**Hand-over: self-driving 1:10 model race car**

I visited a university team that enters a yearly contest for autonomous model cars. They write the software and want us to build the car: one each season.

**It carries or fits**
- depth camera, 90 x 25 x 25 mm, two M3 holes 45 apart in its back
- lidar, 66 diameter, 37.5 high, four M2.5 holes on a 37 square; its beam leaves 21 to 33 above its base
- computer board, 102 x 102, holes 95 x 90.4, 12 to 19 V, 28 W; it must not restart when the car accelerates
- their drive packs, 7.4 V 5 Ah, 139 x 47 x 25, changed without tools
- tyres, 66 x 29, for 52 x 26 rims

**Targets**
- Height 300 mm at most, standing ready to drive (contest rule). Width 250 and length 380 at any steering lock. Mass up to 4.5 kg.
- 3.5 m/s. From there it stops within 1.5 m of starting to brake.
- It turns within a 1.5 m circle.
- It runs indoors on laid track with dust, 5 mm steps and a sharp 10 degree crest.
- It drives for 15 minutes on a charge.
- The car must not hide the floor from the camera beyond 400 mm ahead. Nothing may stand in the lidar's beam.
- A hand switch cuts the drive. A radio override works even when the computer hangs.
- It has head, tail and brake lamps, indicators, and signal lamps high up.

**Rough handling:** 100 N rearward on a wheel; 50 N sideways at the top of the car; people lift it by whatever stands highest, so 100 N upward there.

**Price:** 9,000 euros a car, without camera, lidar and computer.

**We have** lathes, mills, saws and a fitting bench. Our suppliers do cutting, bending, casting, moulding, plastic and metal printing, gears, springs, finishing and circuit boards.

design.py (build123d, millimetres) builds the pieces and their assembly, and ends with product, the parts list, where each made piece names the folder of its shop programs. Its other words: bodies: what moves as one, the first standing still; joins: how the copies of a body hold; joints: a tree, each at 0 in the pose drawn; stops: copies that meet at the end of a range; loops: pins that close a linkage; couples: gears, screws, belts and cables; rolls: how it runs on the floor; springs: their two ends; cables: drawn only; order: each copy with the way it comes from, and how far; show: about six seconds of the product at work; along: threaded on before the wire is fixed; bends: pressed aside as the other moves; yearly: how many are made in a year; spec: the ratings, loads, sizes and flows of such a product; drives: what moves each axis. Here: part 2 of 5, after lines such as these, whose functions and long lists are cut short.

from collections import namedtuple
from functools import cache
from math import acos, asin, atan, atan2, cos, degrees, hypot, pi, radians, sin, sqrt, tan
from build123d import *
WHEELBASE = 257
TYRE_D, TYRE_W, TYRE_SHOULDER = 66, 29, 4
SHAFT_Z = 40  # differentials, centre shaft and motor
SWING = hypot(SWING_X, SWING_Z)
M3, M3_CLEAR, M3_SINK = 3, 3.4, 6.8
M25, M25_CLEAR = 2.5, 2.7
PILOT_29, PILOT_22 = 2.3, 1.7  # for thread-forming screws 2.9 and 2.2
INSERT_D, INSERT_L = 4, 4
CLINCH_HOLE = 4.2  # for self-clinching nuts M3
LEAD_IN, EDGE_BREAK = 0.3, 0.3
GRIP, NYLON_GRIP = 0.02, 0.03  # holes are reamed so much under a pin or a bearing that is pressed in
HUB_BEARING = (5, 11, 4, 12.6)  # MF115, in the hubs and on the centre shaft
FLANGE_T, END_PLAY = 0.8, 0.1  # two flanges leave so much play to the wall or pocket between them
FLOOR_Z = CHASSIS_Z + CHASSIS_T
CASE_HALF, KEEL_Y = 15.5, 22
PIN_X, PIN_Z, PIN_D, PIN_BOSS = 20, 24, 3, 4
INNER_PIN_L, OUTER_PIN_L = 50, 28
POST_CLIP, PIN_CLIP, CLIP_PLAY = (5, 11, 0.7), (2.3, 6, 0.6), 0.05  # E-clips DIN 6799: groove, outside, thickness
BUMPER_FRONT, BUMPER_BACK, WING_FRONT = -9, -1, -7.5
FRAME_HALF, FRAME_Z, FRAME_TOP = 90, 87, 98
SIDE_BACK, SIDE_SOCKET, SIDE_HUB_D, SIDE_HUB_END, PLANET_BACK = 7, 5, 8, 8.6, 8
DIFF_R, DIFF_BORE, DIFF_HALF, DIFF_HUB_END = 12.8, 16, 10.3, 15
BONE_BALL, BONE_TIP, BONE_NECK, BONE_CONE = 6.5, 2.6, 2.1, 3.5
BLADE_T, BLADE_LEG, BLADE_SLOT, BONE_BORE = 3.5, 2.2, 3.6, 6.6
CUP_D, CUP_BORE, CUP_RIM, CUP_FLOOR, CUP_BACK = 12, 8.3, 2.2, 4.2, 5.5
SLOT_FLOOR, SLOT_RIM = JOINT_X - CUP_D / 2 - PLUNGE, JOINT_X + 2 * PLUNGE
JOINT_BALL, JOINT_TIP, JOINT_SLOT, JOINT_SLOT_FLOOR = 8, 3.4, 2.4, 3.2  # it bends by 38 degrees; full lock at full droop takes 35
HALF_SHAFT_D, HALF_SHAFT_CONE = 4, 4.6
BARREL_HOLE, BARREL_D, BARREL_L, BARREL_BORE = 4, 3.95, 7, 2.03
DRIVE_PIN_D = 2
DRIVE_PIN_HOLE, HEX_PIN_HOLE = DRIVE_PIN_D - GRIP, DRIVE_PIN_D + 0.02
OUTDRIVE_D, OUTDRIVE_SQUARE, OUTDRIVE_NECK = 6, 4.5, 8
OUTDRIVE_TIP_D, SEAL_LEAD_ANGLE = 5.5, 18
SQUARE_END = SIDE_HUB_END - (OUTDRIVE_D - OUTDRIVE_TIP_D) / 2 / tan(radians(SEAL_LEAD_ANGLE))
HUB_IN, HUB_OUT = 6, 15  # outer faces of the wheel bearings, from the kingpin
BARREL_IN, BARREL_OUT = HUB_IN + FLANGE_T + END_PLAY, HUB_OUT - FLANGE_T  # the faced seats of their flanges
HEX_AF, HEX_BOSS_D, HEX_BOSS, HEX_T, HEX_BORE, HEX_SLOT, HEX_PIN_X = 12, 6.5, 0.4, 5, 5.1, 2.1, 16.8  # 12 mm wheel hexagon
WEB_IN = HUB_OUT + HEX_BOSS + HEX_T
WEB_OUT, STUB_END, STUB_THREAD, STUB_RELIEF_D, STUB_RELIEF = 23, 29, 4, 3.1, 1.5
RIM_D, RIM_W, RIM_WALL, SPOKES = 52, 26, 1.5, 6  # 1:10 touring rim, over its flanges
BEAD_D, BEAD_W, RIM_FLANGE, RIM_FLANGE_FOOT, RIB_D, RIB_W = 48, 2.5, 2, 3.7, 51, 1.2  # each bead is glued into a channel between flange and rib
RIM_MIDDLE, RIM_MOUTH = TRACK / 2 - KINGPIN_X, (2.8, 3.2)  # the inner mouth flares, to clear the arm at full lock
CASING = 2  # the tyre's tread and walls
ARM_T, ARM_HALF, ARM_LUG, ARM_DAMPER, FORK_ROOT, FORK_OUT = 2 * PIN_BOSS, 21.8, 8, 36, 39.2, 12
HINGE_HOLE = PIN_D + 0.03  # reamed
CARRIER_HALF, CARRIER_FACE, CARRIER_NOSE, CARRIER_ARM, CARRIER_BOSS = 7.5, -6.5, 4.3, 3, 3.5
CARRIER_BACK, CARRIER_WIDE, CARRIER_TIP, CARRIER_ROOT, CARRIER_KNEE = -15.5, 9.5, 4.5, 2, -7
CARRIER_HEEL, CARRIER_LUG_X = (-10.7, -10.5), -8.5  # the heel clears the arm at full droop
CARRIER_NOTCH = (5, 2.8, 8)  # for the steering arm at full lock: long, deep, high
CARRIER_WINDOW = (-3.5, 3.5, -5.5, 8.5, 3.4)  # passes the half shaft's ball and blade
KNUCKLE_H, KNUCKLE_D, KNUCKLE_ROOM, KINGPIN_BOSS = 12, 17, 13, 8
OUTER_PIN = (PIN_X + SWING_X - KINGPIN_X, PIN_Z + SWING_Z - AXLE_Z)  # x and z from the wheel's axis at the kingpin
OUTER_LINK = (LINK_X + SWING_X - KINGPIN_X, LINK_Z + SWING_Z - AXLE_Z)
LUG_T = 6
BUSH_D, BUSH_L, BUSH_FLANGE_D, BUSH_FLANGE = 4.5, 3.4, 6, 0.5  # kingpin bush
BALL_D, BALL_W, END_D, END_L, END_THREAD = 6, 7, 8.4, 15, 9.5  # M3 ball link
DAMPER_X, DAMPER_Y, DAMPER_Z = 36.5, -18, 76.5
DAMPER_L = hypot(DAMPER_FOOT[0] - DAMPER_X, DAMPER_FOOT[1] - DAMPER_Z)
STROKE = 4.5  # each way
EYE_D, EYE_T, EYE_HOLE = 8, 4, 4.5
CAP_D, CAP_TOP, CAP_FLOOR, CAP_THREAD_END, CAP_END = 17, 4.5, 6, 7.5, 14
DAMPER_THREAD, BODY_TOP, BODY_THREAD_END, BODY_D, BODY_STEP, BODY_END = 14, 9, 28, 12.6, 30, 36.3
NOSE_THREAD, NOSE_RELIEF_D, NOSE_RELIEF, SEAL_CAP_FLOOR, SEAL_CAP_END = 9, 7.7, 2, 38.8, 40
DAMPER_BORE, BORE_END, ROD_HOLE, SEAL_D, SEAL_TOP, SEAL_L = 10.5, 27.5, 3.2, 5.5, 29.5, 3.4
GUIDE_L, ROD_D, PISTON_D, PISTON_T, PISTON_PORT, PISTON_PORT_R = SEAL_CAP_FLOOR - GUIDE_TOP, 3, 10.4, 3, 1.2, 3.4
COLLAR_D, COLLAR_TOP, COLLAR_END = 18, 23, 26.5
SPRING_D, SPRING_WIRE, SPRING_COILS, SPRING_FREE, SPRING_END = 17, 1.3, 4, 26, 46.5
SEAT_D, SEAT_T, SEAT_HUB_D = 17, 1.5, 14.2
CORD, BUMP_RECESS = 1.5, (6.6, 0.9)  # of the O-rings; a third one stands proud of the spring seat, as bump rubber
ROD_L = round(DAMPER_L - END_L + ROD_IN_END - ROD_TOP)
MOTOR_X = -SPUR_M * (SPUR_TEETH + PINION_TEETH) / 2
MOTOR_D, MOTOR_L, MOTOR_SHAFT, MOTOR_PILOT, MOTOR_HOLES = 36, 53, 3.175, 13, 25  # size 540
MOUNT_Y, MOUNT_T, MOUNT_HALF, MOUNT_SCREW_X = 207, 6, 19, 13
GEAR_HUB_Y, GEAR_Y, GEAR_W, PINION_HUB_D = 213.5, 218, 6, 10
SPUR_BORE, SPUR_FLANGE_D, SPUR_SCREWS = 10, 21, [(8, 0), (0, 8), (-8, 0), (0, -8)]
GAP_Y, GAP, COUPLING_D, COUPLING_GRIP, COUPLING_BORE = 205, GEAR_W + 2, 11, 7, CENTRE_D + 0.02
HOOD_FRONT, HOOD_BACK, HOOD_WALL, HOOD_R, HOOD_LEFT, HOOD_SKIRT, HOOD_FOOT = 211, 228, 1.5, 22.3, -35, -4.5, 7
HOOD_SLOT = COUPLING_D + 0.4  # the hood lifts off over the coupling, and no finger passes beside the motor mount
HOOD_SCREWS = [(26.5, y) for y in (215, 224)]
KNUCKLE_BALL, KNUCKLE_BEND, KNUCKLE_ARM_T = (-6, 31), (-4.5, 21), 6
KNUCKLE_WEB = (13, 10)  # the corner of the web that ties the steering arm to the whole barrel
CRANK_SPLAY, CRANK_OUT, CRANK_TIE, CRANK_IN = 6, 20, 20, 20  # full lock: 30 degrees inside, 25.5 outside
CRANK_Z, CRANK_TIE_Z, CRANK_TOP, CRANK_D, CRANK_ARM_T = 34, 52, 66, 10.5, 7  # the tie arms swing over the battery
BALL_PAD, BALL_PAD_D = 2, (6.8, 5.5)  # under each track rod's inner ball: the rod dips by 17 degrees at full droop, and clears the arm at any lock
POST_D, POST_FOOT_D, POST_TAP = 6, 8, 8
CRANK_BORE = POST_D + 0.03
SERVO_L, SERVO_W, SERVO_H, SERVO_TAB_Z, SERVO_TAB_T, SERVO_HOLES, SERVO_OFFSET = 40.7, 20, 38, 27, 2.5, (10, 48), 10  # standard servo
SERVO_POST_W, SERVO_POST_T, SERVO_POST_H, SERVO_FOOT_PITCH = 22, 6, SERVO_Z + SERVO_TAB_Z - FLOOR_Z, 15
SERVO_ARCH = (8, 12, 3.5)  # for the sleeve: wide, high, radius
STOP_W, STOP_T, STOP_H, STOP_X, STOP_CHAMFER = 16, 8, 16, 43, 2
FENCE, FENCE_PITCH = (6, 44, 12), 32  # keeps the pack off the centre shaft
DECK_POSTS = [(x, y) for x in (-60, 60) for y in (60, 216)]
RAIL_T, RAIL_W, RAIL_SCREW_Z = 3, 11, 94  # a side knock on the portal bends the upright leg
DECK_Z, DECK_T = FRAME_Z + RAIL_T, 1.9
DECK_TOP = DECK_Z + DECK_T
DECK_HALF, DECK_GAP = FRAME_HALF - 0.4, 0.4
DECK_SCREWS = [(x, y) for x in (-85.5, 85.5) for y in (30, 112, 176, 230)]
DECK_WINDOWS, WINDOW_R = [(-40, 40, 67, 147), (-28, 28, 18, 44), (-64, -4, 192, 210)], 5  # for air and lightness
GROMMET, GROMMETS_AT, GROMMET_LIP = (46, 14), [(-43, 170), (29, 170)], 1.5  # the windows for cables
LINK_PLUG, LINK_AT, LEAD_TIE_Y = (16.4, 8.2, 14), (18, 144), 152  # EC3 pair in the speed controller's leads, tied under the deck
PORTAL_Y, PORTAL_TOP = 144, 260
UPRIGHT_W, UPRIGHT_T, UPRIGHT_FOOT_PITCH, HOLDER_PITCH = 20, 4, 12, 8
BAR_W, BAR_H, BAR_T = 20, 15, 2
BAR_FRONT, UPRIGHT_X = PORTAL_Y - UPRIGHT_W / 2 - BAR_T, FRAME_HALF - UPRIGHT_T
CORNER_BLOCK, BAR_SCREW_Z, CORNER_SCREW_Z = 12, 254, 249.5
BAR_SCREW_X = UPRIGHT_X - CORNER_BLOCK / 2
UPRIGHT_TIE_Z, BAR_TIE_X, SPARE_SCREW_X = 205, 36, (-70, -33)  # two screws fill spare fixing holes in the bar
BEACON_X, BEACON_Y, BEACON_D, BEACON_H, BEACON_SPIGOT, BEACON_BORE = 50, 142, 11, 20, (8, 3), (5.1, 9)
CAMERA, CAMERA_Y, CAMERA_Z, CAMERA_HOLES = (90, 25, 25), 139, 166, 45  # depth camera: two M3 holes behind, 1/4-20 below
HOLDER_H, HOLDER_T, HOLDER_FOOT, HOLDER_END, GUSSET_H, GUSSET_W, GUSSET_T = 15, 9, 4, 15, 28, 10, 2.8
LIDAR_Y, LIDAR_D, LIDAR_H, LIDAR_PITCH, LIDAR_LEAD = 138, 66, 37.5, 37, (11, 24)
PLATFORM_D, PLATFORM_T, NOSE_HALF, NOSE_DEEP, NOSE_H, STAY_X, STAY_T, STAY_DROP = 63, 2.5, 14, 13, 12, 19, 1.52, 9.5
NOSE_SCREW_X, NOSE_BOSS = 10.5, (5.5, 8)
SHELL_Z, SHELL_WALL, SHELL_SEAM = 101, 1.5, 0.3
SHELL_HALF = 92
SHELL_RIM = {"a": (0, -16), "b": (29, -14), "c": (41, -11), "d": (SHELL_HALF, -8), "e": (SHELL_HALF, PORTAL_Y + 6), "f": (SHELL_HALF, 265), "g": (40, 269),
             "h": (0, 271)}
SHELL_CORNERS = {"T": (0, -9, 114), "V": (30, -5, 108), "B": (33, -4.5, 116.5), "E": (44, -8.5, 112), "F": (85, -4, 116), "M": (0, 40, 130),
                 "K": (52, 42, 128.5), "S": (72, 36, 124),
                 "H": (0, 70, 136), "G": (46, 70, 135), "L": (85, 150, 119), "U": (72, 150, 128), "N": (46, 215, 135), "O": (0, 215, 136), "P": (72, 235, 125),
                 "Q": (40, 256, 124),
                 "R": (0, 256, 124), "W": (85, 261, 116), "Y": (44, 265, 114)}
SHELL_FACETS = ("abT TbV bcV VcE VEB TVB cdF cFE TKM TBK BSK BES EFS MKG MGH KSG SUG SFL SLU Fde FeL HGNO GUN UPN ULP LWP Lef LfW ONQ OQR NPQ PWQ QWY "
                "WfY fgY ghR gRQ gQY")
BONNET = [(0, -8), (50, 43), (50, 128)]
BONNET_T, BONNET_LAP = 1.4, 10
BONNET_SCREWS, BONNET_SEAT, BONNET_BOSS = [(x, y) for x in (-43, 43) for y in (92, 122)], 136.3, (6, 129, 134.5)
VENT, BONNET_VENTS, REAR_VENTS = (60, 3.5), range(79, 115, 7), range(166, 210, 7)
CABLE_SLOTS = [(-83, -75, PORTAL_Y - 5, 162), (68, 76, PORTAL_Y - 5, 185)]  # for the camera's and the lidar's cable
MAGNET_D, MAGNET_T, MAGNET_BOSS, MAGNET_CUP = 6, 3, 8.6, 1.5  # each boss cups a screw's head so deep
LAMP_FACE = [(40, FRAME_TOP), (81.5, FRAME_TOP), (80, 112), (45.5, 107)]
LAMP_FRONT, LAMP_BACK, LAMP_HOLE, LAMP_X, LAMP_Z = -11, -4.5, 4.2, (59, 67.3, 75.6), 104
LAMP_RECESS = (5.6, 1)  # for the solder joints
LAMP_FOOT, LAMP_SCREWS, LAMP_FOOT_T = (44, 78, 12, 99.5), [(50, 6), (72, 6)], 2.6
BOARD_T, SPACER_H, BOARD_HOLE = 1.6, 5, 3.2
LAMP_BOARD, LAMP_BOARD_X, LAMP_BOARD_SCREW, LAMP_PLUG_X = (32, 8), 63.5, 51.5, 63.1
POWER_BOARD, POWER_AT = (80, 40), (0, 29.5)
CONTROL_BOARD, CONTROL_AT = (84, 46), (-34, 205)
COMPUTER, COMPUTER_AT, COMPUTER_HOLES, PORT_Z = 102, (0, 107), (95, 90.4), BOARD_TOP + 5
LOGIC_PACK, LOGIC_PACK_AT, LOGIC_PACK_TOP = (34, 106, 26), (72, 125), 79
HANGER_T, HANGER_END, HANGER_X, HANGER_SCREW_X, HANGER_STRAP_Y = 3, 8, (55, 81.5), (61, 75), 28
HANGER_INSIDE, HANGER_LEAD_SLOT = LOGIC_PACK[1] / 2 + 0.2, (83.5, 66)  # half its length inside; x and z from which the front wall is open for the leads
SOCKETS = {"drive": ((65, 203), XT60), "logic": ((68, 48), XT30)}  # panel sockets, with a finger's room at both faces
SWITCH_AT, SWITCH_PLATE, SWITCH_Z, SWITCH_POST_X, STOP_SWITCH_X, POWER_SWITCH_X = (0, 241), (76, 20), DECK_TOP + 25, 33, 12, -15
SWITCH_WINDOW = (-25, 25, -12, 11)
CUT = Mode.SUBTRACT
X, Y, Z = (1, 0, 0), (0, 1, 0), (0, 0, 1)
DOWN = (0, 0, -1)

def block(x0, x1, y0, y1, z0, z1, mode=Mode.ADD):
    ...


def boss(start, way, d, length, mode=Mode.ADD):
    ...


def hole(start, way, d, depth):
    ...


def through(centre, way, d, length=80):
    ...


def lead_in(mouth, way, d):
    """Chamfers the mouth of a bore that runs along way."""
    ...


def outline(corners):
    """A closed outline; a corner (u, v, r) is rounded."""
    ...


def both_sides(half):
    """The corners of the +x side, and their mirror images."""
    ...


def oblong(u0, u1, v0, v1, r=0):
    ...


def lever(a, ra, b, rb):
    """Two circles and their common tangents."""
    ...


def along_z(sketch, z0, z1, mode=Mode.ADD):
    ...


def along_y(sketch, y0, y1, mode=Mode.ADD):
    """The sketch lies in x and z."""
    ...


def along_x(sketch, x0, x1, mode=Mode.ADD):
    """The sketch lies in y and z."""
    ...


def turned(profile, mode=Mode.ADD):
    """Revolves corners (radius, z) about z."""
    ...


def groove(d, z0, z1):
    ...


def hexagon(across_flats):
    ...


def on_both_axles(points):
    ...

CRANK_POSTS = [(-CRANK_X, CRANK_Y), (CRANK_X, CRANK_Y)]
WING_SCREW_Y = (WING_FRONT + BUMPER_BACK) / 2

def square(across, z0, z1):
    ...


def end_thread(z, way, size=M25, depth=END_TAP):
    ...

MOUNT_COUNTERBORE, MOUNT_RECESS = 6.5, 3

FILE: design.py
@cache
def make_motor_mount():
    """About the motor's axis, y; the motor lies against y = 0."""
    foot = FLOOR_Z - SHAFT_Z
    with BuildPart() as mount:
        along_y(oblong(-MOUNT_HALF, MOUNT_HALF, foot, 0), 0, MOUNT_T)
        boss((0, 0, 0), Y, 2 * MOUNT_HALF, MOUNT_T)
        through((0, 0, 0), Y, MOTOR_PILOT)
        for side in (-1, 1):
            through((0, 0, side * MOTOR_HOLES / 2), Y, M3_CLEAR)
            hole((0, MOUNT_T - MOUNT_RECESS, side * MOTOR_HOLES / 2), Y, MOUNT_COUNTERBORE, MOUNT_RECESS)
            hole((side * MOUNT_SCREW_X, MOUNT_T / 2, foot), Z, M3, POST_TAP)
    return mount.part


@cache
def make_gear_cover():
    """A hood over the spur stage; x and y are the car's, z = 0 on the shaft. Its short skirts clear the gear within the room under the deck."""
    foot, right, sleeve = FLOOR_Z - SHAFT_Z, HOOD_R - HOOD_WALL, COUPLING_D / 2 + 1
    hood = lambda wall: outline([(HOOD_LEFT + wall, foot), (HOOD_R - wall, foot), (HOOD_R - wall, HOOD_R - wall, HOOD_R - wall - 0.1),
                                 (HOOD_LEFT + wall, HOOD_R - wall, 16 - wall)])
    with BuildPart() as cover:
        along_y(hood(0), HOOD_FRONT, HOOD_BACK)
        block(right, HOOD_SCREWS[0][0] + INSERT_D, HOOD_FRONT, HOOD_BACK, foot, foot + HOOD_FOOT)
        along_y(hood(HOOD_WALL), HOOD_FRONT + HOOD_WALL, HOOD_BACK - HOOD_WALL, CUT)
        block(HOOD_LEFT, right, HOOD_FRONT + HOOD_WALL, HOOD_BACK, foot, HOOD_SKIRT, CUT)
        block(HOOD_LEFT, MOTOR_X + MOUNT_HALF + 0.5, HOOD_FRONT, MOUNT_Y + MOUNT_T + 0.4, foot, HOOD_R, CUT)
        hole((0, HOOD_FRONT, 0), Y, 2 * sleeve, HOOD_WALL)
        block(HOOD_LEFT, HOOD_SLOT / 2, HOOD_FRONT, HOOD_FRONT + HOOD_WALL, foot, 0, CUT)
        along_y(lever((0, 0), SPUR_FLANGE_D / 2 + 1, (0, foot), SPUR_FLANGE_D / 2 + 1), GEAR_Y, HOOD_BACK, CUT)
        for x, y in HOOD_SCREWS:
            hole((x, y, foot), Z, INSERT_D, HOOD_FOOT)
    return cover.part


# ======================================================================== half shafts, hubs and wheels
def cup_inside(d, floor, rim):
    """A bore with a chamfered mouth, as corners from the rim inward."""
    return [(d / 2 + 0.5, rim), (d / 2, rim + (0.5 if floor > rim else -0.5)), (d / 2, floor)]


OUTDRIVE = [(OUTDRIVE_TIP_D / 2 - LEAD_IN, SIDE_SOCKET), (OUTDRIVE_TIP_D / 2, SIDE_SOCKET + LEAD_IN), (OUTDRIVE_TIP_D / 2, SQUARE_END),
            (OUTDRIVE_D / 2, SIDE_HUB_END), (OUTDRIVE_D / 2, DIFF_HUB_END + END_PLAY),
            (OUTDRIVE_NECK / 2, DIFF_HUB_END + END_PLAY), (OUTDRIVE_NECK / 2, CASE_HALF + 0.5), (CUP_D / 2 - 0.5, CASE_HALF + 0.5), (CUP_D / 2, CASE_HALF + 1),
            (CUP_D / 2, SLOT_RIM)]
OUTDRIVE_CUP, STUB_CUP = cup_inside(BONE_BORE, SLOT_FLOOR, SLOT_RIM), cup_inside(CUP_BORE, CUP_FLOOR, -CUP_RIM)


@cache
def make_outdrive():
    """z = 0 at the differential's centre; the slots lie along y."""
    with BuildPart() as outdrive:
        turned([(0, SIDE_SOCKET), *OUTDRIVE, *OUTDRIVE_CUP, (0, SLOT_FLOOR)])
        square(OUTDRIVE_SQUARE, SIDE_SOCKET, SQUARE_END)
        end_thread(SIDE_SOCKET, 1)
        block(-BLADE_SLOT / 2, BLADE_SLOT / 2, -CUP_D, CUP_D, SLOT_FLOOR, SLOT_RIM, CUT)
    return outdrive.part


@cache
def make_half_shaft():
    """The inner ball lies at z = 0, the slotted outer one at z = SWING; the cross pin and the barrel lie along y."""
    inner, outer, shank = BONE_BALL / 2, JOINT_BALL / 2, HALF_SHAFT_D / 2
    on_ball = lambda r, centre, z: (sqrt(r * r - z * z), centre + z)
    with BuildPart() as shaft:
        with BuildSketch(Plane.XZ):
            with BuildLine():
                first = ThreePointArc(on_ball(inner, 0, -BONE_TIP), (inner, 0), on_ball(inner, 0, BONE_NECK))
                second = ThreePointArc(on_ball(outer, SWING, -JOINT_SLOT_FLOOR), (outer, SWING), on_ball(outer, SWING, JOINT_TIP))
                Polyline(first @ 1, (shank, BONE_CONE), (shank, SWING - HALF_SHAFT_CONE), second @ 0)
                Polyline(second @ 1, (0, SWING + JOINT_TIP), (0, -BONE_TIP), first @ 0)
            make_face()
        revolve(axis=Axis.Z)
        block(-JOINT_BALL, JOINT_BALL, -JOINT_SLOT / 2, JOINT_SLOT / 2, SWING - JOINT_SLOT_FLOOR, SWING + JOINT_TIP, CUT)
        through((0, 0, SWING), Y, BARREL_HOLE)
        through((0, 0, 0), Y, DRIVE_PIN_HOLE)
    return shaft.part


@cache
def make_drive_blade():
    """Straddles the inner ball on its cross pin, which lies along y; it opens toward +x."""
    with BuildPart() as blade:
        boss((0, 0, -BLADE_T / 2), Z, CUP_D, BLADE_T)
        block(BLADE_LEG, CUP_D, -CUP_D, CUP_D, -BLADE_T, BLADE_T, CUT)
        along_z(lever((0, 0), BONE_BORE / 2, (CUP_D, 0), BONE_BORE / 2), -BLADE_T, BLADE_T, CUT)
        through((0, 0, 0), Y, BARREL_BORE)
    return blade.part


@cache
def make_joint_barrel():
    with BuildPart() as barrel:
        r, end = BARREL_D / 2, BARREL_L / 2
        turned([(0, -end), (r, -end), (r, end - LEAD_IN), (r - LEAD_IN, end), (0, end)])
        through((0, 0, 0), X, BARREL_BORE)
    return barrel.part


STUB = [(CUP_D / 2, -CUP_RIM), (CUP_D / 2, CUP_BACK), (HEX_BOSS_D / 2, CUP_BACK), (HEX_BOSS_D / 2, HUB_IN), (HUB_BEARING[0] / 2, HUB_IN),
        (HUB_BEARING[0] / 2, WEB_IN - STUB_RELIEF - LEAD_IN), (HUB_BEARING[0] / 2 - LEAD_IN, WEB_IN - STUB_RELIEF), (STUB_RELIEF_D / 2, WEB_IN - STUB_RELIEF),
        (STUB_RELIEF_D / 2, WEB_IN),
        (STUB_THREAD / 2, WEB_IN), (STUB_THREAD / 2, STUB_END - 0.5), (STUB_THREAD / 2 - 0.5, STUB_END)]


@cache
def make_stub_axle():
    """z = 0 on the kingpin's axis."""
    with BuildPart() as stub:
        turned([(0, CUP_FLOOR), *STUB_CUP[::-1], *STUB, (0, STUB_END)])
        through((0, 0, 0), X, DRIVE_PIN_HOLE)
        lead_in((CUP_D / 2, 0, 0), (-1, 0, 0), DRIVE_PIN_HOLE)
        through((0, 0, HEX_PIN_X), X, HEX_PIN_HOLE)
    return stub.part


HEX_SLOT_DEEP = HEX_PIN_X + DRIVE_PIN_D / 2 + 0.3 - HUB_OUT


@cache
def make_wheel_hex():
    """z = 0 against the bearing, whose inner ring takes the nut's load; the slot's floor stays clear of the drive pin."""
    with BuildPart() as hub:
        along_z(hexagon(HEX_AF), HEX_BOSS, HEX_BOSS + HEX_T)
        boss((0, 0, 0), Z, HEX_BOSS_D, HEX_BOSS)
        through((0, 0, 0), Z, HEX_BORE)
        block(-HEX_AF, HEX_AF, -HEX_SLOT / 2, HEX_SLOT / 2, 0, HEX_SLOT_DEEP, CUT)
    return hub.part


# Radii, and distances from the wheel's middle plane
BEAD_OUT = RIM_W / 2 - RIM_FLANGE_FOOT
BEAD_IN = BEAD_OUT - BEAD_W
BEAD_SEAT = [(BEAD_D / 2, BEAD_IN), (BEAD_D / 2, BEAD_OUT), (RIM_D / 2, RIM_W / 2 - RIM_FLANGE), (RIM_D / 2, RIM_W / 2)]
RIM_RIB = [(BEAD_D / 2, BEAD_IN - RIB_W), (RIB_D / 2, BEAD_IN - RIB_W), (RIB_D / 2, BEAD_IN)]
TYRE_INSIDE = [(RIM_D / 2 + 0.3, BEAD_IN), (RIM_D / 2 + CASING + 0.3, TYRE_W / 2 - CASING, 1), (TYRE_D / 2 - CASING, TYRE_W / 2 - CASING, 1.8)]


def across_wheel(half, middle=0):
    """The corners of the inner side and of the outer, which is given from the middle outward."""
    return [*[(r, middle - z, *more) for r, z, *more in reversed(half)], *[(r, middle + z, *more) for r, z, *more in half]]


@cache
def make_rim():
    """z = 0 on the kingpin's axis."""
    inside, near, far = BEAD_D / 2 - RIM_WALL, RIM_MIDDLE - RIM_W / 2, RIM_MIDDLE + RIM_W / 2
    with BuildPart() as rim:
        turned([(0, HUB_OUT + 1), (8.6, HUB_OUT + 1), (9.6, WEB_IN - 1), (inside, WEB_IN + 2), (inside, near + RIM_MOUTH[1]), (inside + RIM_MOUTH[0], near),
                *across_wheel([*RIM_RIB, *BEAD_SEAT], RIM_MIDDLE), (inside + 2, far), (inside, far - 1.5), (7.5, WEB_OUT + 1.5), (6.5, WEB_OUT), (0, WEB_OUT)])
        window = outline([(10.5, -2.6, 1.5), (inside - 2.6, -8.2, 2), (inside - 0.9, 0, 16), (inside - 2.6, 8.2, 2), (10.5, 2.6, 1.5)])
        for k in range(SPOKES):
            along_z(Rot(0, 0, 360 * k / SPOKES) * window, HUB_OUT, far, CUT)
        along_z(hexagon(HEX_AF + 0.2), HUB_OUT, WEB_IN, CUT)
        through((0, 0, 0), Z, STUB_THREAD + 0.2)
        lead_in((0, 0, WEB_IN), Z, STUB_THREAD + 0.2)
    return rim.part


# ======================================================================== suspension
ARM_EDGE = -DAMPER_Y - BALL_W / 2
FORK_IN, PIN_GROOVE = CARRIER_HALF + 0.2, FORK_OUT + 0.2


@cache
def make_lower_arm():
    """The inner pin lies along y, and the arm runs toward +x. Turned over, it fits the other side."""
    h, lug_in, tip = ARM_T / 2, ARM_HALF - ARM_LUG, SWING + PIN_BOSS
    half = [(-h, lug_in), (-h, ARM_HALF), (5, ARM_HALF), (ARM_DAMPER - 6, ARM_EDGE), (FORK_ROOT, ARM_EDGE), (FORK_ROOT + 3, FORK_OUT), (tip, FORK_OUT),
            (tip, FORK_IN), (FORK_ROOT, FORK_IN, 1.2)]
    with BuildPart() as arm:
        along_z(outline([(5.5, lug_in, 2), *half, *[(x, -y, *r) for x, y, *r in reversed(half)], (5.5, -lug_in, 2)]), -h, h)
        along_y(lever((0, 0), h, (SWING, 0), h), -ARM_HALF, ARM_HALF, Mode.INTERSECT)
        for side in (-1, 1):
            along_z(outline([(10, side * 15, 1.5), (10, side * 4, 1.5), (18, side * 12.8, 1.5)]), -h, h, CUT)  # windows between the ribs
            along_y(outline([(FORK_ROOT - 2, side * h), (FORK_ROOT + 2, side * h), (FORK_ROOT + 2, side * 0.8)]), -FORK_IN, FORK_IN, CUT)  # room for the carrier
        along_z(outline([(13, 0, 1.5), (22.5, -10, 2), (30, -8, 2), (30, 8, 2), (22.5, 10, 2)]), -h, h, CUT)
        hole((ARM_DAMPER, -ARM_EDGE, 0), Y, PILOT_29, 11)
        for x, y in ((0, ARM_HALF), (SWING, FORK_OUT)):
            through((x, 0, 0), Y, HINGE_HOLE)
            lead_in((x, -y, 0), Y, HINGE_HOLE)
    return arm.part


PIN_GROOVE_END = PIN_GROOVE + PIN_CLIP[2] + CLIP_PLAY
HINGE_PIN = [(PIN_D / 2, OUTER_PIN_L / 2 - LEAD_IN), (PIN_D / 2 - LEAD_IN, OUTER_PIN_L / 2)]


@cache
def make_hinge_pin():
    """About its middle; an E-clip holds it at each end."""
    with BuildPart() as pin:
        turned([(0, -OUTER_PIN_L / 2), *[(r, -z) for r, z in reversed(HINGE_PIN)], *HINGE_PIN, (0, OUTER_PIN_L / 2)])
        for side in (-1, 1):
            groove(PIN_CLIP[0], side * PIN_GROOVE, side * PIN_GROOVE_END)
    return pin.part


def carrier_pivots(root):
    """The boss for the outer hinge pin, and the lug for the upper link, which grows from root."""
    boss((OUTER_PIN[0], -CARRIER_HALF, OUTER_PIN[1]), Y, 2 * CARRIER_BOSS, 2 * CARRIER_HALF)
    along_y(lever(root, CARRIER_BOSS - 0.3, OUTER_LINK, CARRIER_BOSS - 0.6), BALL_W / 2, BALL_W / 2 + LUG_T)
    hole((OUTER_LINK[0], BALL_W / 2, OUTER_LINK[1]), (0, -1, 0), END_D + 0.6, BALL_W)
    through((OUTER_PIN[0], 0, OUTER_PIN[1]), Y, HINGE_HOLE)
    lead_in((OUTER_PIN[0], -CARRIER_HALF, OUTER_PIN[1]), Y, PIN_D)
    through((OUTER_LINK[0], 0, OUTER_LINK[1]), Y, PILOT_29)


def bearing_barrel(start):
    """Holds the two wheel bearings between their flanges, and covers the stub axle's cup."""
    boss((start, 0, 0), X, KNUCKLE_D, BARREL_OUT - start)
    hole((BARREL_IN, 0, 0), (-1, 0, 0), KNUCKLE_ROOM, 20)
    through((0, 0, 0), X, HUB_BEARING[1] - NYLON_GRIP)
    lead_in((BARREL_IN, 0, 0), X, HUB_BEARING[1])
    lead_in((BARREL_OUT, 0, 0), (-1, 0, 0), HUB_BEARING[1])


JAW_IN = KNUCKLE_H + 0.2
JAW_OUT = JAW_IN + CARRIER_ARM


@cache
def make_hub_carrier_right():
    """About the kingpin, at the height of the wheel's axis."""
    back, face, nose, wide, r, foot = CARRIER_BACK, CARRIER_FACE, CARRIER_NOSE, CARRIER_WIDE, CARRIER_ROOT, OUTER_PIN[1] - CARRIER_BOSS
    haunch = -KINGPIN_BOSS / 2 - 0.6
    side = [(nose, -JAW_OUT), (nose, -JAW_IN), (haunch, -JAW_IN, 0.5), (haunch, CARRIER_HEEL[1] + 1.5, 2), (face, CARRIER_WINDOW[2], 4), (face, JAW_IN, r),
            (nose, JAW_IN), (nose, JAW_OUT), (CARRIER_LUG_X - CARRIER_BOSS, JAW_OUT), (back, JAW_IN, 6), (back, CARRIER_KNEE, 4), (*CARRIER_HEEL, 2),
            (OUTER_PIN[0] - CARRIER_BOSS + 0.2, OUTER_PIN[1] - 1), (OUTER_PIN[0], -JAW_OUT)]
    front = both_sides([(CARRIER_HALF, foot), (CARRIER_HALF, CARRIER_KNEE - 1.5, 3), (wide, CARRIER_KNEE + 2, 3), (wide, JAW_OUT)])
    plan = [(back, -wide, r), (face, -wide), (nose, -CARRIER_TIP, 3), (nose, CARRIER_TIP, 3), (face, wide), (back, wide, r)]
    with BuildPart() as carrier:
        along_y(outline(side), -wide, wide)
        along_x(outline(front), back, nose, Mode.INTERSECT)
        along_z(outline(plan), foot, JAW_OUT, Mode.INTERSECT)
        carrier_pivots((CARRIER_LUG_X, JAW_OUT - 1))
        along_x(oblong(*CARRIER_WINDOW), back, haunch, CUT)
        long, deep, high = CARRIER_NOTCH
        along_z(outline([(face, wide - deep), (face, wide), (face - long, wide)]), -high / 2, high / 2, CUT)
        through((0, 0, 0), Z, BUSH_D)
        hole((0, 0, -JAW_OUT), DOWN, BUSH_FLANGE_D + 0.5, 6)
        hole((0, 0, JAW_OUT), Z, BUSH_FLANGE_D + 0.5, 10)
    return carrier.part


@cache
def make_hub_carrier_left():
    return mirror(make_hub_carrier_right(), Plane.YZ)


@cache
def make_knuckle():
    """The kingpin lies along z, the wheel toward +x. Turned over, it fits the other side."""
    x, y = KNUCKLE_WEB
    web = [(KINGPIN_BOSS / 2, 0), (x, 0), (x, y, 3), (KNUCKLE_BEND[0] + 2, KNUCKLE_BEND[1] + 4), KNUCKLE_BEND]
    with BuildPart() as knuckle:
        boss((0, 0, -KNUCKLE_H), Z, KINGPIN_BOSS, 2 * KNUCKLE_H)
        along_y(outline([(0, -KNUCKLE_H + 0.5), (4, -KNUCKLE_H + 0.5), (12, -7), (12, 7), (4, KNUCKLE_H - 0.5), (0, KNUCKLE_H - 0.5)]), -2.5, 2.5)
        along_z(lever((4.5, 8), 4, KNUCKLE_BEND, 3.3), -KNUCKLE_ARM_T / 2, KNUCKLE_ARM_T / 2)
        along_z(lever(KNUCKLE_BEND, 3.3, KNUCKLE_BALL, 3.3), -KNUCKLE_ARM_T / 2, KNUCKLE_ARM_T / 2)
        along_z(outline(web), -KNUCKLE_ARM_T / 2, KNUCKLE_ARM_T / 2)
        bearing_barrel(0)
        through((0, 0, 0), Z, INSERT_D)
        through((*KNUCKLE_BALL, 0), Z, PILOT_29)
    return knuckle.part


@cache
def make_rear_upright_right():
    with BuildPart() as upright:
        along_y(lever(OUTER_PIN, CARRIER_BOSS - 0.2, (2, -5), 5), -5, 5)
        along_y(lever((OUTER_LINK[0] + 1, 12), 3, (3, 5), 4), -3, BALL_W / 2 + LUG_T)
        carrier_pivots((OUTER_LINK[0] + 1, 12))
        bearing_barrel(-4)
    return upright.part


@cache
def make_rear_upright_left():
    return mirror(make_rear_upright_right(), Plane.YZ)


def bush_profile(d, length, flange_d, flange):
    return [(d / 2 - 0.2, 0), (d / 2, 0.2), (d / 2, length), (flange_d / 2, length), (flange_d / 2, length + flange)]


def bush(profile, bore):
    with BuildPart() as piece:
        turned([(bore / 2, 0), *profile, (bore / 2, profile[-1][1])])
    return piece.part


BUSH_BORE = 3
KINGPIN_BUSH = bush_profile(BUSH_D - 0.08, BUSH_L, BUSH_FLANGE_D, BUSH_FLANGE)
EYE_BUSH = bush_profile(EYE_HOLE - 0.06, EYE_T + 0.2, 6, BUMPER_FRONT - DAMPER_Y - EYE_T / 2 - 0.1)
ROD_GUIDE = [(SEAL_D / 2 - LEAD_IN, 0), (SEAL_D / 2 - 0.02, LEAD_IN), (SEAL_D / 2 - 0.02, GUIDE_L)]


@cache
def make_kingpin_bush():
    return bush(KINGPIN_BUSH, BUSH_BORE + 0.1)


@cache
def make_eye_bush():
    return bush(EYE_BUSH, BUSH_BORE + 0.1)


# ---- The damper's pieces: z = 0 at the upper eye, whose bore lies along x; +z runs down the damper.
CAP = [(EYE_D / 2, -EYE_D / 2), (EYE_D / 2 + 0.5, -EYE_D / 2 + 0.5), (EYE_D / 2 + 0.5, CAP_TOP), (CAP_D / 2 - 0.7, CAP_TOP), (CAP_D / 2, CAP_TOP + 0.7),
       (CAP_D / 2, CAP_END)]
DAMPER_BODY = [(DAMPER_THREAD / 2 - 0.6, BODY_TOP), (DAMPER_THREAD / 2, BODY_TOP + 0.6), (DAMPER_THREAD / 2, BODY_THREAD_END - 0.7),
               (BODY_D / 2, BODY_THREAD_END),
               (BODY_D / 2, BODY_STEP), (NOSE_THREAD / 2, BODY_STEP), (NOSE_THREAD / 2, BODY_END - 0.6), (NOSE_THREAD / 2 - 0.6, BODY_END)]
SEAL_CAP = [(BODY_D / 2, BODY_STEP), (BODY_D / 2, SEAL_CAP_END - 1), (BODY_D / 2 - 1, SEAL_CAP_END)]
SEAL_CAP_THREAD_END = SEAL_CAP_FLOOR - 1.5
SEAT_TOP = SEAL_CAP_END + STROKE
END_TOP = DAMPER_L - END_L
COLLAR = [(COLLAR_D / 2 - LEAD_IN, COLLAR_TOP), (COLLAR_D / 2, COLLAR_TOP + LEAD_IN), (COLLAR_D / 2, COLLAR_END)]
SEAT = [(SEAT_HUB_D / 2 - 0.5, SEAT_TOP), (SEAT_HUB_D / 2, SEAT_TOP + 0.5), (SEAT_HUB_D / 2, SPRING_END), (SEAT_D / 2, SPRING_END),
        (SEAT_D / 2, SPRING_END + SEAT_T)]
SEAT_RECESS = 5.7
ROD = [(ROD_D / 2 - LEAD_IN, 0), (ROD_D / 2, LEAD_IN), (ROD_D / 2, ROD_L - LEAD_IN), (ROD_D / 2 - LEAD_IN, ROD_L)]


@cache
def make_damper_cap():
    with BuildPart() as cap:
        turned([(0, CAP_TOP), *CAP[3:], (0, CAP_END)])
        along_x(lever((0, 0), EYE_D / 2, (0, CAP_TOP), EYE_D / 2), -EYE_T / 2, EYE_T / 2)
        through((0, 0, 0), X, EYE_HOLE)
        hole((0, 0, CAP_FLOOR), Z, DAMPER_THREAD - 1, CAP_END)
        hole((0, 0, CAP_THREAD_END), Z, DAMPER_THREAD, CAP_END)  # M14 x 1
    return cap.part


@cache
def make_damper_body():
    with BuildPart() as body:
        turned([(0, BODY_TOP), *DAMPER_BODY, (0, BODY_END)])
        hole((0, 0, BODY_TOP), Z, DAMPER_BORE, BORE_END - BODY_TOP)
        hole((0, 0, SEAL_TOP), Z, SEAL_D, BODY_END - SEAL_TOP)
        through((0, 0, BORE_END), Z, ROD_HOLE)
        groove(NOSE_RELIEF_D, BODY_STEP, BODY_STEP + NOSE_RELIEF)
    return body.part


@cache
def make_seal_cap():
    """Shuts the rod guide and the O-rings in, and is the bump stop."""
    with BuildPart() as cap:
        turned([(0, BODY_STEP), *SEAL_CAP, (0, SEAL_CAP_END)])
        hole((0, 0, BODY_STEP), Z, NOSE_THREAD - 1, SEAL_CAP_FLOOR - BODY_STEP)
        hole((0, 0, BODY_STEP), Z, NOSE_THREAD, SEAL_CAP_THREAD_END - BODY_STEP)  # M9 x 1
        through((0, 0, SEAL_CAP_END), Z, M3_CLEAR)
    return cap.part


@cache
def make_damper_collar():
    with BuildPart() as collar:
        turned([(DAMPER_THREAD / 2, COLLAR_TOP), *COLLAR, (DAMPER_THREAD / 2, COLLAR_END)])
    return collar.part


@cache
def make_rod_guide():
    """z = 0 at its inner end."""
    return bush(ROD_GUIDE, ROD_D + 0.1)


@cache
def make_damper_rod():
    """z = 0 at the piston's end; M3 at both ends."""
    with BuildPart() as rod:
        turned([(0, 0), *ROD, (0, ROD_L)])
    return rod.part


@cache
def make_piston():
    with BuildPart() as piston:
        boss((0, 0, 0), Z, PISTON_D, PISTON_T)
        Hole(M3 / 2)
        with PolarLocations(PISTON_PORT_R, 2):
            Hole(PISTON_PORT / 2)
    return piston.part


@cache
def make_spring_seat():
    with BuildPart() as seat:
        turned([(0, SEAT_TOP), *SEAT, (0, SPRING_END + SEAT_T)])
        hole((0, 0, END_TOP), Z, SEAT_RECESS, 5)
        hole((0, 0, SEAT_TOP), Z, *BUMP_RECESS)
        through((0, 0, END_TOP), Z, ROD_HOLE)
    return seat.part


@cache
def make_spring():
    with BuildPart() as spring:
        boss((0, 0, 0), Z, SPRING_D, SPRING_END - COLLAR_END)
        Hole(SPRING_D / 2 - SPRING_WIRE)
    return spring.part

# ======================================================================== steering, posts and battery stops
def crank_arm(tip, top):
    along_z(lever((0, 0), CRANK_D / 2 - 0.5, tip, 3.5), top - CRANK_ARM_T, top)
    hole((*tip, top), DOWN, PILOT_29, CRANK_ARM_T)


def bell_crank(side):
    """z = 0 on its post's shoulder."""
    with BuildPart() as crank:
        boss((0, 0, 0), Z, CRANK_D, CRANK_TOP - CRANK_Z)
        track = (-side * CRANK_SPLAY, -CRANK_OUT)
        crank_arm(track, CRANK_ARM_T)
        with Locations((*track, CRANK_ARM_T + BALL_PAD / 2)):
            Cone(BALL_PAD_D[0] / 2, BALL_PAD_D[1] / 2, BALL_PAD)
        hole((*track, CRANK_ARM_T), Z, PILOT_29, BALL_PAD)
        crank_arm((0, CRANK_TIE), CRANK_TIE_Z - CRANK_Z)
        if side < 0:
            crank_arm((-CRANK_IN, 0), CRANK_TOP - CRANK_Z)
        Hole(CRANK_BORE / 2)
        lead_in((0, 0, 0), Z, CRANK_BORE)
    return crank.part


@cache
def make_servo_crank():
    return bell_crank(-1)


@cache
def make_idler_crank():
    return bell_crank(1)


POST_L = DECK_Z - FLOOR_Z
CLIP_Z = CRANK_TOP + 0.2 - FLOOR_Z
CLIP_TOP = CLIP_Z + POST_CLIP[2] + CLIP_PLAY
STEERING_POST = [(POST_FOOT_D / 2, 0), (POST_FOOT_D / 2, CRANK_Z - FLOOR_Z), (POST_D / 2, CRANK_Z - FLOOR_Z), (POST_D / 2, POST_L - LEAD_IN),
                 (POST_D / 2 - LEAD_IN, POST_L)]


@cache
def make_steering_post():
    with BuildPart() as post:
        turned([(0, 0), *STEERING_POST, (0, POST_L)])
        groove(POST_CLIP[0], CLIP_Z, CLIP_TOP)
        end_thread(0, 1, M3, POST_TAP)
        end_thread(POST_L, -1, M3, POST_TAP)
    return post.part


@cache
def make_deck_post():
    with BuildPart() as post:
        boss((0, 0, 0), Z, POST_D, POST_L)
        end_thread(0, 1, M3, POST_TAP)
        end_thread(POST_L, -1, M3, POST_TAP)
    return post.part


def servo_arch():
    wide, high, r = SERVO_ARCH
    return oblong(-wide / 2, wide / 2, -high, high, r)


@cache
def make_servo_post():
    with BuildPart() as post:
        block(-SERVO_POST_W / 2, SERVO_POST_W / 2, -SERVO_POST_T / 2, SERVO_POST_T / 2, 0, SERVO_POST_H)
        along_y(servo_arch(), -SERVO_POST_T, SERVO_POST_T, CUT)
        for side in (-1, 1):
            hole((side * SERVO_FOOT_PITCH / 2, 0, 0), Z, M3, POST_TAP)
            hole((side * SERVO_HOLES[0] / 2, 0, SERVO_POST_H), DOWN, M3, POST_TAP)
    return post.part


@cache
def make_battery_stop():
    """The pack comes in from +x, past the chamfers."""
    w, t, c = STOP_W / 2, STOP_T / 2, STOP_CHAMFER
    with BuildPart() as stop:
        along_z(outline([(-w, -t), (w - c, -t), (w, c - t), (w, t - c), (w - c, t), (-w, t)]), 0, STOP_H)
        for side in (-1, 1):
            hole((side * STOP_W / 4, 0, 0), Z, M3, POST_TAP)
    return stop.part


@cache
def make_battery_fence():
    w, l, h = FENCE
    with BuildPart() as fence:
        block(-w / 2, w / 2, -l / 2, l / 2, 0, h)
        for side in (-1, 1):
            hole((0, side * FENCE_PITCH / 2, 0), Z, M3, POST_TAP)
    return fence.part


# ======================================================================== rails, deck and portal
def corners_of(centre, size):
    return [(centre[0] + a * size[0] / 2, centre[1] + b * size[1] / 2) for a in (-1, 1) for b in (-1, 1)]


def board_holes(size):
    return corners_of((0, 0), (size[0] - 8, size[1] - 8))


def moved(points, by):
    return [(x + by[0], y + by[1]) for x, y in points]


RAIL_END = -WING_FRONT
RAIL_HOLES_Y = [WING_SCREW_Y, WHEELBASE - WING_SCREW_Y, PORTAL_Y - UPRIGHT_FOOT_PITCH / 2, PORTAL_Y + UPRIGHT_FOOT_PITCH / 2]
RAIL_NOTCH_Y = BUMPER_BACK + 0.2
BOARD_SCREWS = moved(board_holes(POWER_BOARD), POWER_AT) + moved(board_holes(CONTROL_BOARD), CONTROL_AT) + corners_of(COMPUTER_AT, COMPUTER_HOLES)
LAMP_DECK_SCREWS = on_both_axles([(side * x, y) for side in (-1, 1) for x, y in LAMP_SCREWS])
SOCKET_DECK_SCREWS = [(x + side * size[2] / 2, y) for (x, y), size in SOCKETS.values() for side in (-1, 1)]
SWITCH_POSTS = [(side * SWITCH_POST_X, SWITCH_AT[1]) for side in (-1, 1)]
HANGER_WALLS = [LOGIC_PACK_AT[1] + side * (HANGER_INSIDE + HANGER_END / 2) for side in (-1, 1)]
HANGER_SCREWS = [(x, y) for x in HANGER_SCREW_X for y in HANGER_WALLS]
DECK_NUTS = BOARD_SCREWS + LAMP_DECK_SCREWS + SOCKET_DECK_SCREWS + SWITCH_POSTS
LEAD_TIE = (LINK_AT[0] - LINK_PLUG[0] / 2, LINK_AT[0] + LINK_PLUG[0] / 2)
DECK_CLEAR = DECK_SCREWS + DECK_POSTS + CRANK_POSTS + HANGER_SCREWS + [(x, LEAD_TIE_Y) for x in (LEAD_TIE[0] - 0.4, LEAD_TIE[1] + 0.4)]


def plug_body(size, grown=0):
    w, t = size[0] / 2 + grown, size[1] / 2 + grown
    return oblong(-w, w, -t, t, 1)


def cable_window(grown=0):
    return oblong(-GROMMET[0] / 2 - grown, GROMMET[0] / 2 + grown, -GROMMET[1] / 2 - grown, GROMMET[1] / 2 + grown, WINDOW_R + grown)


@cache
def make_side_rail_right():
    """An angle; its sizes are the car's."""
    x1 = FRAME_HALF + RAIL_T
    with BuildPart() as rail:
        along_y(outline([(x1, FRAME_Z), (x1, FRAME_TOP), (FRAME_HALF, FRAME_TOP), (FRAME_HALF, DECK_Z), (x1 - RAIL_W, DECK_Z), (x1 - RAIL_W, FRAME_Z)]),
                -RAIL_END, WHEELBASE + RAIL_END)
        for y0, y1 in ((-RAIL_END, RAIL_NOTCH_Y), (WHEELBASE - RAIL_NOTCH_Y, WHEELBASE + RAIL_END)):
            along_z(oblong(x1 - RAIL_W - 5, FRAME_HALF, y0 - 4 * (y0 < 0), y1 + 4 * (y0 > 0)), FRAME_Z, DECK_Z, CUT)
        for y in RAIL_HOLES_Y:
            hole((x1, y, RAIL_SCREW_Z), (-1, 0, 0), M3_CLEAR, RAIL_T)
        for x, y in DECK_SCREWS:
            if x > 0:
                hole((x, y, FRAME_Z), Z, M3, RAIL_T)
    return rail.part


@cache
def make_side_rail_left():
    return mirror(make_side_rail_right(), Plane.YZ)


@cache
def make_deck():
    """Its underside lies at z = 0."""
    front, notch = BUMPER_BACK + DECK_GAP, UPRIGHT_W / 2 + DECK_GAP
    with BuildPart() as deck:
        along_z(outline(both_sides([(DECK_HALF, front, 2), (DECK_HALF, PORTAL_Y - notch), (UPRIGHT_X - DECK_GAP, PORTAL_Y - notch),
                                    (UPRIGHT_X - DECK_GAP, PORTAL_Y + notch),
                                    (DECK_HALF, PORTAL_Y + notch), (DECK_HALF, WHEELBASE - front, 2)])), 0, DECK_T)
        for window in DECK_WINDOWS:
            along_z(oblong(*window, WINDOW_R), 0, DECK_T, CUT)
        for point in GROMMETS_AT:
            along_z(Pos(*point) * cable_window(), 0, DECK_T, CUT)
        for point, size in SOCKETS.values():
            along_z(Pos(*point) * plug_body(size, 0.2), 0, DECK_T, CUT)
        with Locations(*DECK_CLEAR):
            Hole(M3_CLEAR / 2)
        with Locations(*DECK_NUTS):
            Hole(CLINCH_HOLE / 2)
    return deck.part


UPRIGHT_TAPPED = [(side * pitch / 2, z) for pitch, z in ((UPRIGHT_FOOT_PITCH, RAIL_SCREW_Z), (HOLDER_PITCH, CAMERA_Z)) for side in (-1, 1)]


@cache
def make_portal_upright():
    """Heights are the car's."""
    with BuildPart() as upright:
        block(-UPRIGHT_T / 2, UPRIGHT_T / 2, -UPRIGHT_W / 2, UPRIGHT_W / 2, DECK_Z, PORTAL_TOP - BAR_T)
        for y, z in UPRIGHT_TAPPED:
            through((0, y, z), X, M3)
        through((0, 0, CORNER_SCREW_Z), X, M3_CLEAR)
    return upright.part


CORNER_Z = PORTAL_TOP - BAR_T - CORNER_BLOCK / 2


@cache
def make_corner_block():
    """About its centre."""
    h = CORNER_BLOCK / 2
    with BuildPart() as corner:
        block(-h, h, -UPRIGHT_W / 2, UPRIGHT_W / 2, -h, h)
        through((0, 0, CORNER_SCREW_Z - CORNER_Z), X, M3)
        hole((0, -UPRIGHT_W / 2, BAR_SCREW_Z - CORNER_Z), Y, M3, POST_TAP)
    return corner.part


@cache
def make_top_bar():
    """An angle, with its outer edge on the x axis."""
    z = BAR_SCREW_Z - PORTAL_TOP
    with BuildPart() as bar:
        along_x(outline([(0, 0), (BAR_W, 0), (BAR_W, -BAR_T), (BAR_T, -BAR_T), (BAR_T, -BAR_H), (0, -BAR_H)]), -FRAME_HALF, FRAME_HALF)
        for side in (-1, 1):
            hole((side * BAR_SCREW_X, 0, z), Y, M3_CLEAR, BAR_T)
            hole((side * STAY_X, 0, z), Y, M3_CLEAR, BAR_T)
            hole((side * BEACON_X, BEACON_Y - BAR_FRONT, 0), DOWN, BEACON_SPIGOT[0], BAR_T)
        for x in SPARE_SCREW_X:
            hole((x, 0, z), Y, M25, BAR_T)
    return bar.part


BEACON = [(BEACON_SPIGOT[0] / 2 - 0.05, -BEACON_SPIGOT[1]), (BEACON_SPIGOT[0] / 2 - 0.05, 0), (BEACON_D / 2, 0), (BEACON_D / 2, BEACON_H - 2),
          (BEACON_D / 2 - 2, BEACON_H)]


@cache
def make_beacon():
    """A cap over an LED; z = 0 on the top bar."""
    with BuildPart() as cap:
        turned([(0, -BEACON_SPIGOT[1]), *BEACON, (0, BEACON_H)])
        hole((0, 0, -BEACON_SPIGOT[1]), Z, *BEACON_BORE)
    return cap.part


def camera_holder(gusset):
    """The right one; z = 0 at the camera's height."""
    back, h, foot = CAMERA_Y + CAMERA[1], HOLDER_H / 2, UPRIGHT_X - HOLDER_FOOT
    with BuildPart() as holder:
        along_z(outline([(HOLDER_END, back), (foot, back, 4), (foot, PORTAL_Y - UPRIGHT_W / 2), (UPRIGHT_X, PORTAL_Y - UPRIGHT_W / 2),
                         (UPRIGHT_X, back + HOLDER_T, 3), (HOLDER_END, back + HOLDER_T)]), -h, h)
        if gusset:
            edge = PORTAL_Y + UPRIGHT_W / 2
            half = [(UPRIGHT_X, GUSSET_H), (UPRIGHT_X - 2, GUSSET_H), (UPRIGHT_X - GUSSET_W, h)]
            along_y(outline([*half, *[(x, -z) for x, z in reversed(half)]]), edge - GUSSET_T, edge)
        for side in (-1, 1):
            hole((foot, PORTAL_Y + side * HOLDER_PITCH / 2, 0), X, M3_CLEAR, HOLDER_FOOT)
        hole((CAMERA_HOLES / 2, back, 0), Y, M3_CLEAR, HOLDER_T)
    return holder.part


@cache
def make_camera_holder_right():
    return camera_holder(True)


@cache
def make_camera_holder_left():
    return mirror(camera_holder(False), Plane.YZ)


STAY_EAR_T = 2


@cache
def make_lidar_mount():
    """z = 0 on the top bar, under the lidar's axis."""
    front, z = BAR_FRONT - LIDAR_Y, BAR_SCREW_Z - PORTAL_TOP
    with BuildPart() as mount:
        boss((0, 0, 0), Z, PLATFORM_D, PLATFORM_T)
        along_y(outline(both_sides([(NOSE_HALF - 3, -NOSE_H), (NOSE_HALF, 3.2 - NOSE_H), (NOSE_HALF, 0)])), front - NOSE_DEEP, front)
        along_y(oblong(-STAY_X - 5, STAY_X + 5, -BAR_H, 1, 1.5), front - STAY_EAR_T, front)
        along_z(oblong(-NOSE_HALF + 3.5, NOSE_HALF - 3.5, front - NOSE_DEEP + 2, front - 2, 1), 2 - NOSE_H, PLATFORM_T, CUT)
        boss((NOSE_SCREW_X, front - NOSE_DEEP, z), Y, *NOSE_BOSS)
        hole((NOSE_SCREW_X, front - NOSE_DEEP, z), Y, PILOT_22, NOSE_BOSS[1])
        along_z(lever((-11, -24.5), 2.5, (11, -24.5), 2.5), 0, PLATFORM_T, CUT)
        along_z(lever(LIDAR_LEAD, 3, [2 * c for c in LIDAR_LEAD], 3), 0, PLATFORM_T, CUT)  # the lead is laid in from the rim
        for x, y in corners_of((0, 0), (LIDAR_PITCH, LIDAR_PITCH)):
            hole((x, y, 0), Z, M25_CLEAR + 0.2, PLATFORM_T)
        for side in (-1, 1):
            through((side * STAY_X, front, z), Y, M3_CLEAR, 10)
    return mount.part


@cache
def make_lidar_stay():
    """A flat bow under the lidar mount's nose, drawn with its two eyes on the x axis."""
    knee = STAY_X - STAY_DROP
    with BuildPart() as stay:
        along_z(outline(both_sides([(knee + 1, -STAY_DROP - 1, 5), (STAY_X + 1, -0.5), (STAY_X - 0.5, 1), (knee, 1 - STAY_DROP, 3)])), 0, STAY_T)
        for side in (-1, 1):
            boss((side * STAY_X, 0, 0), Z, 7, STAY_T)
            through((side * STAY_X, 0, 0), Z, M3_CLEAR)
    return stay.part


# ======================================================================== body and lamps
def hull(inset=0.0, lift=0.0):
    """The body's facets as one solid, drawn in by inset and raised by lift."""
    middle = WHEELBASE / 2
    corners = {**{name: (x, y, SHELL_Z) for name, (x, y) in SHELL_RIM.items()}, **SHELL_CORNERS}
    point = lambda side, x, y, z: (side * x * (1 - inset / SHELL_HALF), middle + (y - middle) * (1 - inset / (middle + 12)), z + lift)
    rings = [[point(side, *corners[name]) for name in facet] for facet in SHELL_FACETS.split() for side in (-1, 1)]
    rings.append([point(1, *c) for c in both_sides([corners[name] for name in SHELL_RIM])])
    return Solid(Shell([Face(Wire.make_polygon(ring)) for ring in rings])).fix()


def bonnet_plan(inset=0):
    (_, tip), (x, knee), (_, back) = BONNET
    return outline(both_sides([(0, tip + 1.5 * inset), (x - inset, knee + inset / 2), (x - inset, back - inset)]))


def roof_opening(sketch, mode=CUT):
    along_z(sketch, SHELL_Z + 4, SHELL_Z + 50, mode)


def vents(rows):
    for y in rows:
        roof_opening(oblong(-VENT[0] / 2, VENT[0] / 2, y - VENT[1] / 2, y + VENT[1] / 2, 1.5))


def shell(a):
    """The half of the body over the axle a; it holds by magnets on the deck's screws, whose heads locate it."""
    seat = DECK_TOP + M3
    mouth = seat - MAGNET_CUP
    posts = [(x, y) for x, y in DECK_SCREWS if (y < PORTAL_Y) == (a > 0)]
    end = 0 if a > 0 else WHEELBASE
    with BuildPart() as room:
        add(hull(SHELL_WALL - 0.2, -SHELL_WALL))
        for x, y in posts:
            hole((x, y, seat), Z, MAGNET_BOSS, 40)
    with BuildPart() as skin:
        add(hull())
        add(room.part, mode=CUT)
        for x, y in posts:
            boss((x, y, mouth), Z, MAGNET_BOSS, SHELL_Z - mouth)
            hole((x, y, mouth), Z, MAGNET_D + 0.2, MAGNET_CUP + MAGNET_T)
            lead_in((x, y, mouth), Z, MAGNET_D + 0.2)
        block(-100, 100, PORTAL_Y - a * SHELL_SEAM, PORTAL_Y + a * 200, 80, 150, CUT)
        for side in (-1, 1):
            gap = [(side * (x + dx), z + dz) for (x, z), (dx, dz) in zip(LAMP_FACE, ((-1, 0), (0.8, 0), (0.8, 0.9), (-0.5, 0.9)))]
            along_y(outline(gap), *sorted((end - a * 20, end + a * 1)), mode=CUT)
            block(side * (UPRIGHT_X - 5), side * 100, PORTAL_Y - UPRIGHT_W / 2 - 5, PORTAL_Y + UPRIGHT_W / 2 + 0.6, 80, 150, CUT)
        if a > 0:
            roof_opening(bonnet_plan(BONNET_LAP))
            d, low, high = BONNET_BOSS
            for point in BONNET_SCREWS:
                boss((*point, low), Z, d, high - low)
                hole((*point, low), Z, PILOT_22, 10)
        else:
            for slot in CABLE_SLOTS:
                roof_opening(oblong(*slot, 3))
            roof_opening(Pos(*SWITCH_AT) * oblong(*SWITCH_WINDOW, 5))
            vents(REAR_VENTS)
    return skin.part


@cache
def make_front_shell():
    return shell(1)


@cache
def make_rear_shell():
    return shell(-1)


@cache
def make_bonnet():
    """A hatch over the computer, with the fan's inlets."""
    with BuildPart() as bonnet:
        add(hull(lift=BONNET_T))
        roof_opening(bonnet_plan(), Mode.INTERSECT)
        add(hull(), mode=CUT)
        vents(BONNET_VENTS)
        with Locations(*[(x, y, BONNET_SEAT + 1) for x, y in BONNET_SCREWS]):
            CounterBoreHole(1.2, 2.5, 1)
    return bonnet.part


@cache
def make_lamp_housing_right():
    """Its sizes are the front axle's."""
    x0, x1, back, top = LAMP_FOOT
    with BuildPart() as housing:
        along_y(outline([(x, z, 0.8) for x, z in LAMP_FACE]), LAMP_FRONT, LAMP_BACK)
        along_x(outline([(LAMP_BACK, FRAME_TOP), (BUMPER_BACK + 0.2, FRAME_TOP), (BUMPER_BACK + DECK_GAP, DECK_TOP), (back, DECK_TOP),
                         (back, DECK_TOP + LAMP_FOOT_T), (2, DECK_TOP + LAMP_FOOT_T), (2, top), (LAMP_BACK, top)]), x0, x1)
        for x in LAMP_X:
            hole((x, LAMP_FRONT, LAMP_Z), Y, LAMP_HOLE, LAMP_BACK - LAMP_FRONT)
            hole((x, LAMP_BACK, LAMP_Z), (0, -1, 0), *LAMP_RECESS)
        hole((LAMP_BOARD_SCREW, LAMP_BACK, LAMP_Z), (0, -1, 0), PILOT_22, 5.3)
        for x, y in LAMP_SCREWS:
            hole((x, y, DECK_TOP), Z, M3_CLEAR, LAMP_FOOT_T)
    return housing.part


@cache
def make_lamp_housing_left():
    return mirror(make_lamp_housing_right(), Plane.YZ)


# ======================================================================== boards and their mounts
def bare_board(size, holes, d, windows=()):
    with BuildPart() as board:
        along_z(oblong(-size[0] / 2, size[0] / 2, -size[1] / 2, size[1] / 2), 0, BOARD_T)
        with Locations(*holes):
            Hole(d / 2)
        for point, window_d in windows:
            hole((*point, 0), Z, window_d, BOARD_T)
    return board.part


@cache
def make_power_board():
    return bare_board(POWER_BOARD, board_holes(POWER_BOARD), BOARD_HOLE)


POST_ACCESS = ((DECK_POSTS[1][0] - CONTROL_AT[0], DECK_POSTS[1][1] - CONTROL_AT[1]), 6.3)  # the screw of one deck post comes out through the board


@cache
def make_control_board():
    return bare_board(CONTROL_BOARD, board_holes(CONTROL_BOARD), BOARD_HOLE, [POST_ACCESS])


LAMP_BOARD_HOLE = 2.4


@cache
def make_lamp_board():
    """+x points outward."""
    return bare_board(LAMP_BOARD, [(LAMP_BOARD_SCREW - LAMP_BOARD_X, 0)], LAMP_BOARD_HOLE)


SWITCH_HOLES = [(STOP_SWITCH_X, 12.2), (POWER_SWITCH_X, 6.3), (-SWITCH_POST_X, M3_CLEAR), (SWITCH_POST_X, M3_CLEAR)]


@cache
def make_switch_plate():
    with BuildPart() as plate:
        along_z(oblong(-SWITCH_PLATE[0] / 2, SWITCH_PLATE[0] / 2, -SWITCH_PLATE[1] / 2, SWITCH_PLATE[1] / 2, 3), 0, DECK_T)
        for x, d in SWITCH_HOLES:
            through((x, 0, 0), Z, d)
    return plate.part
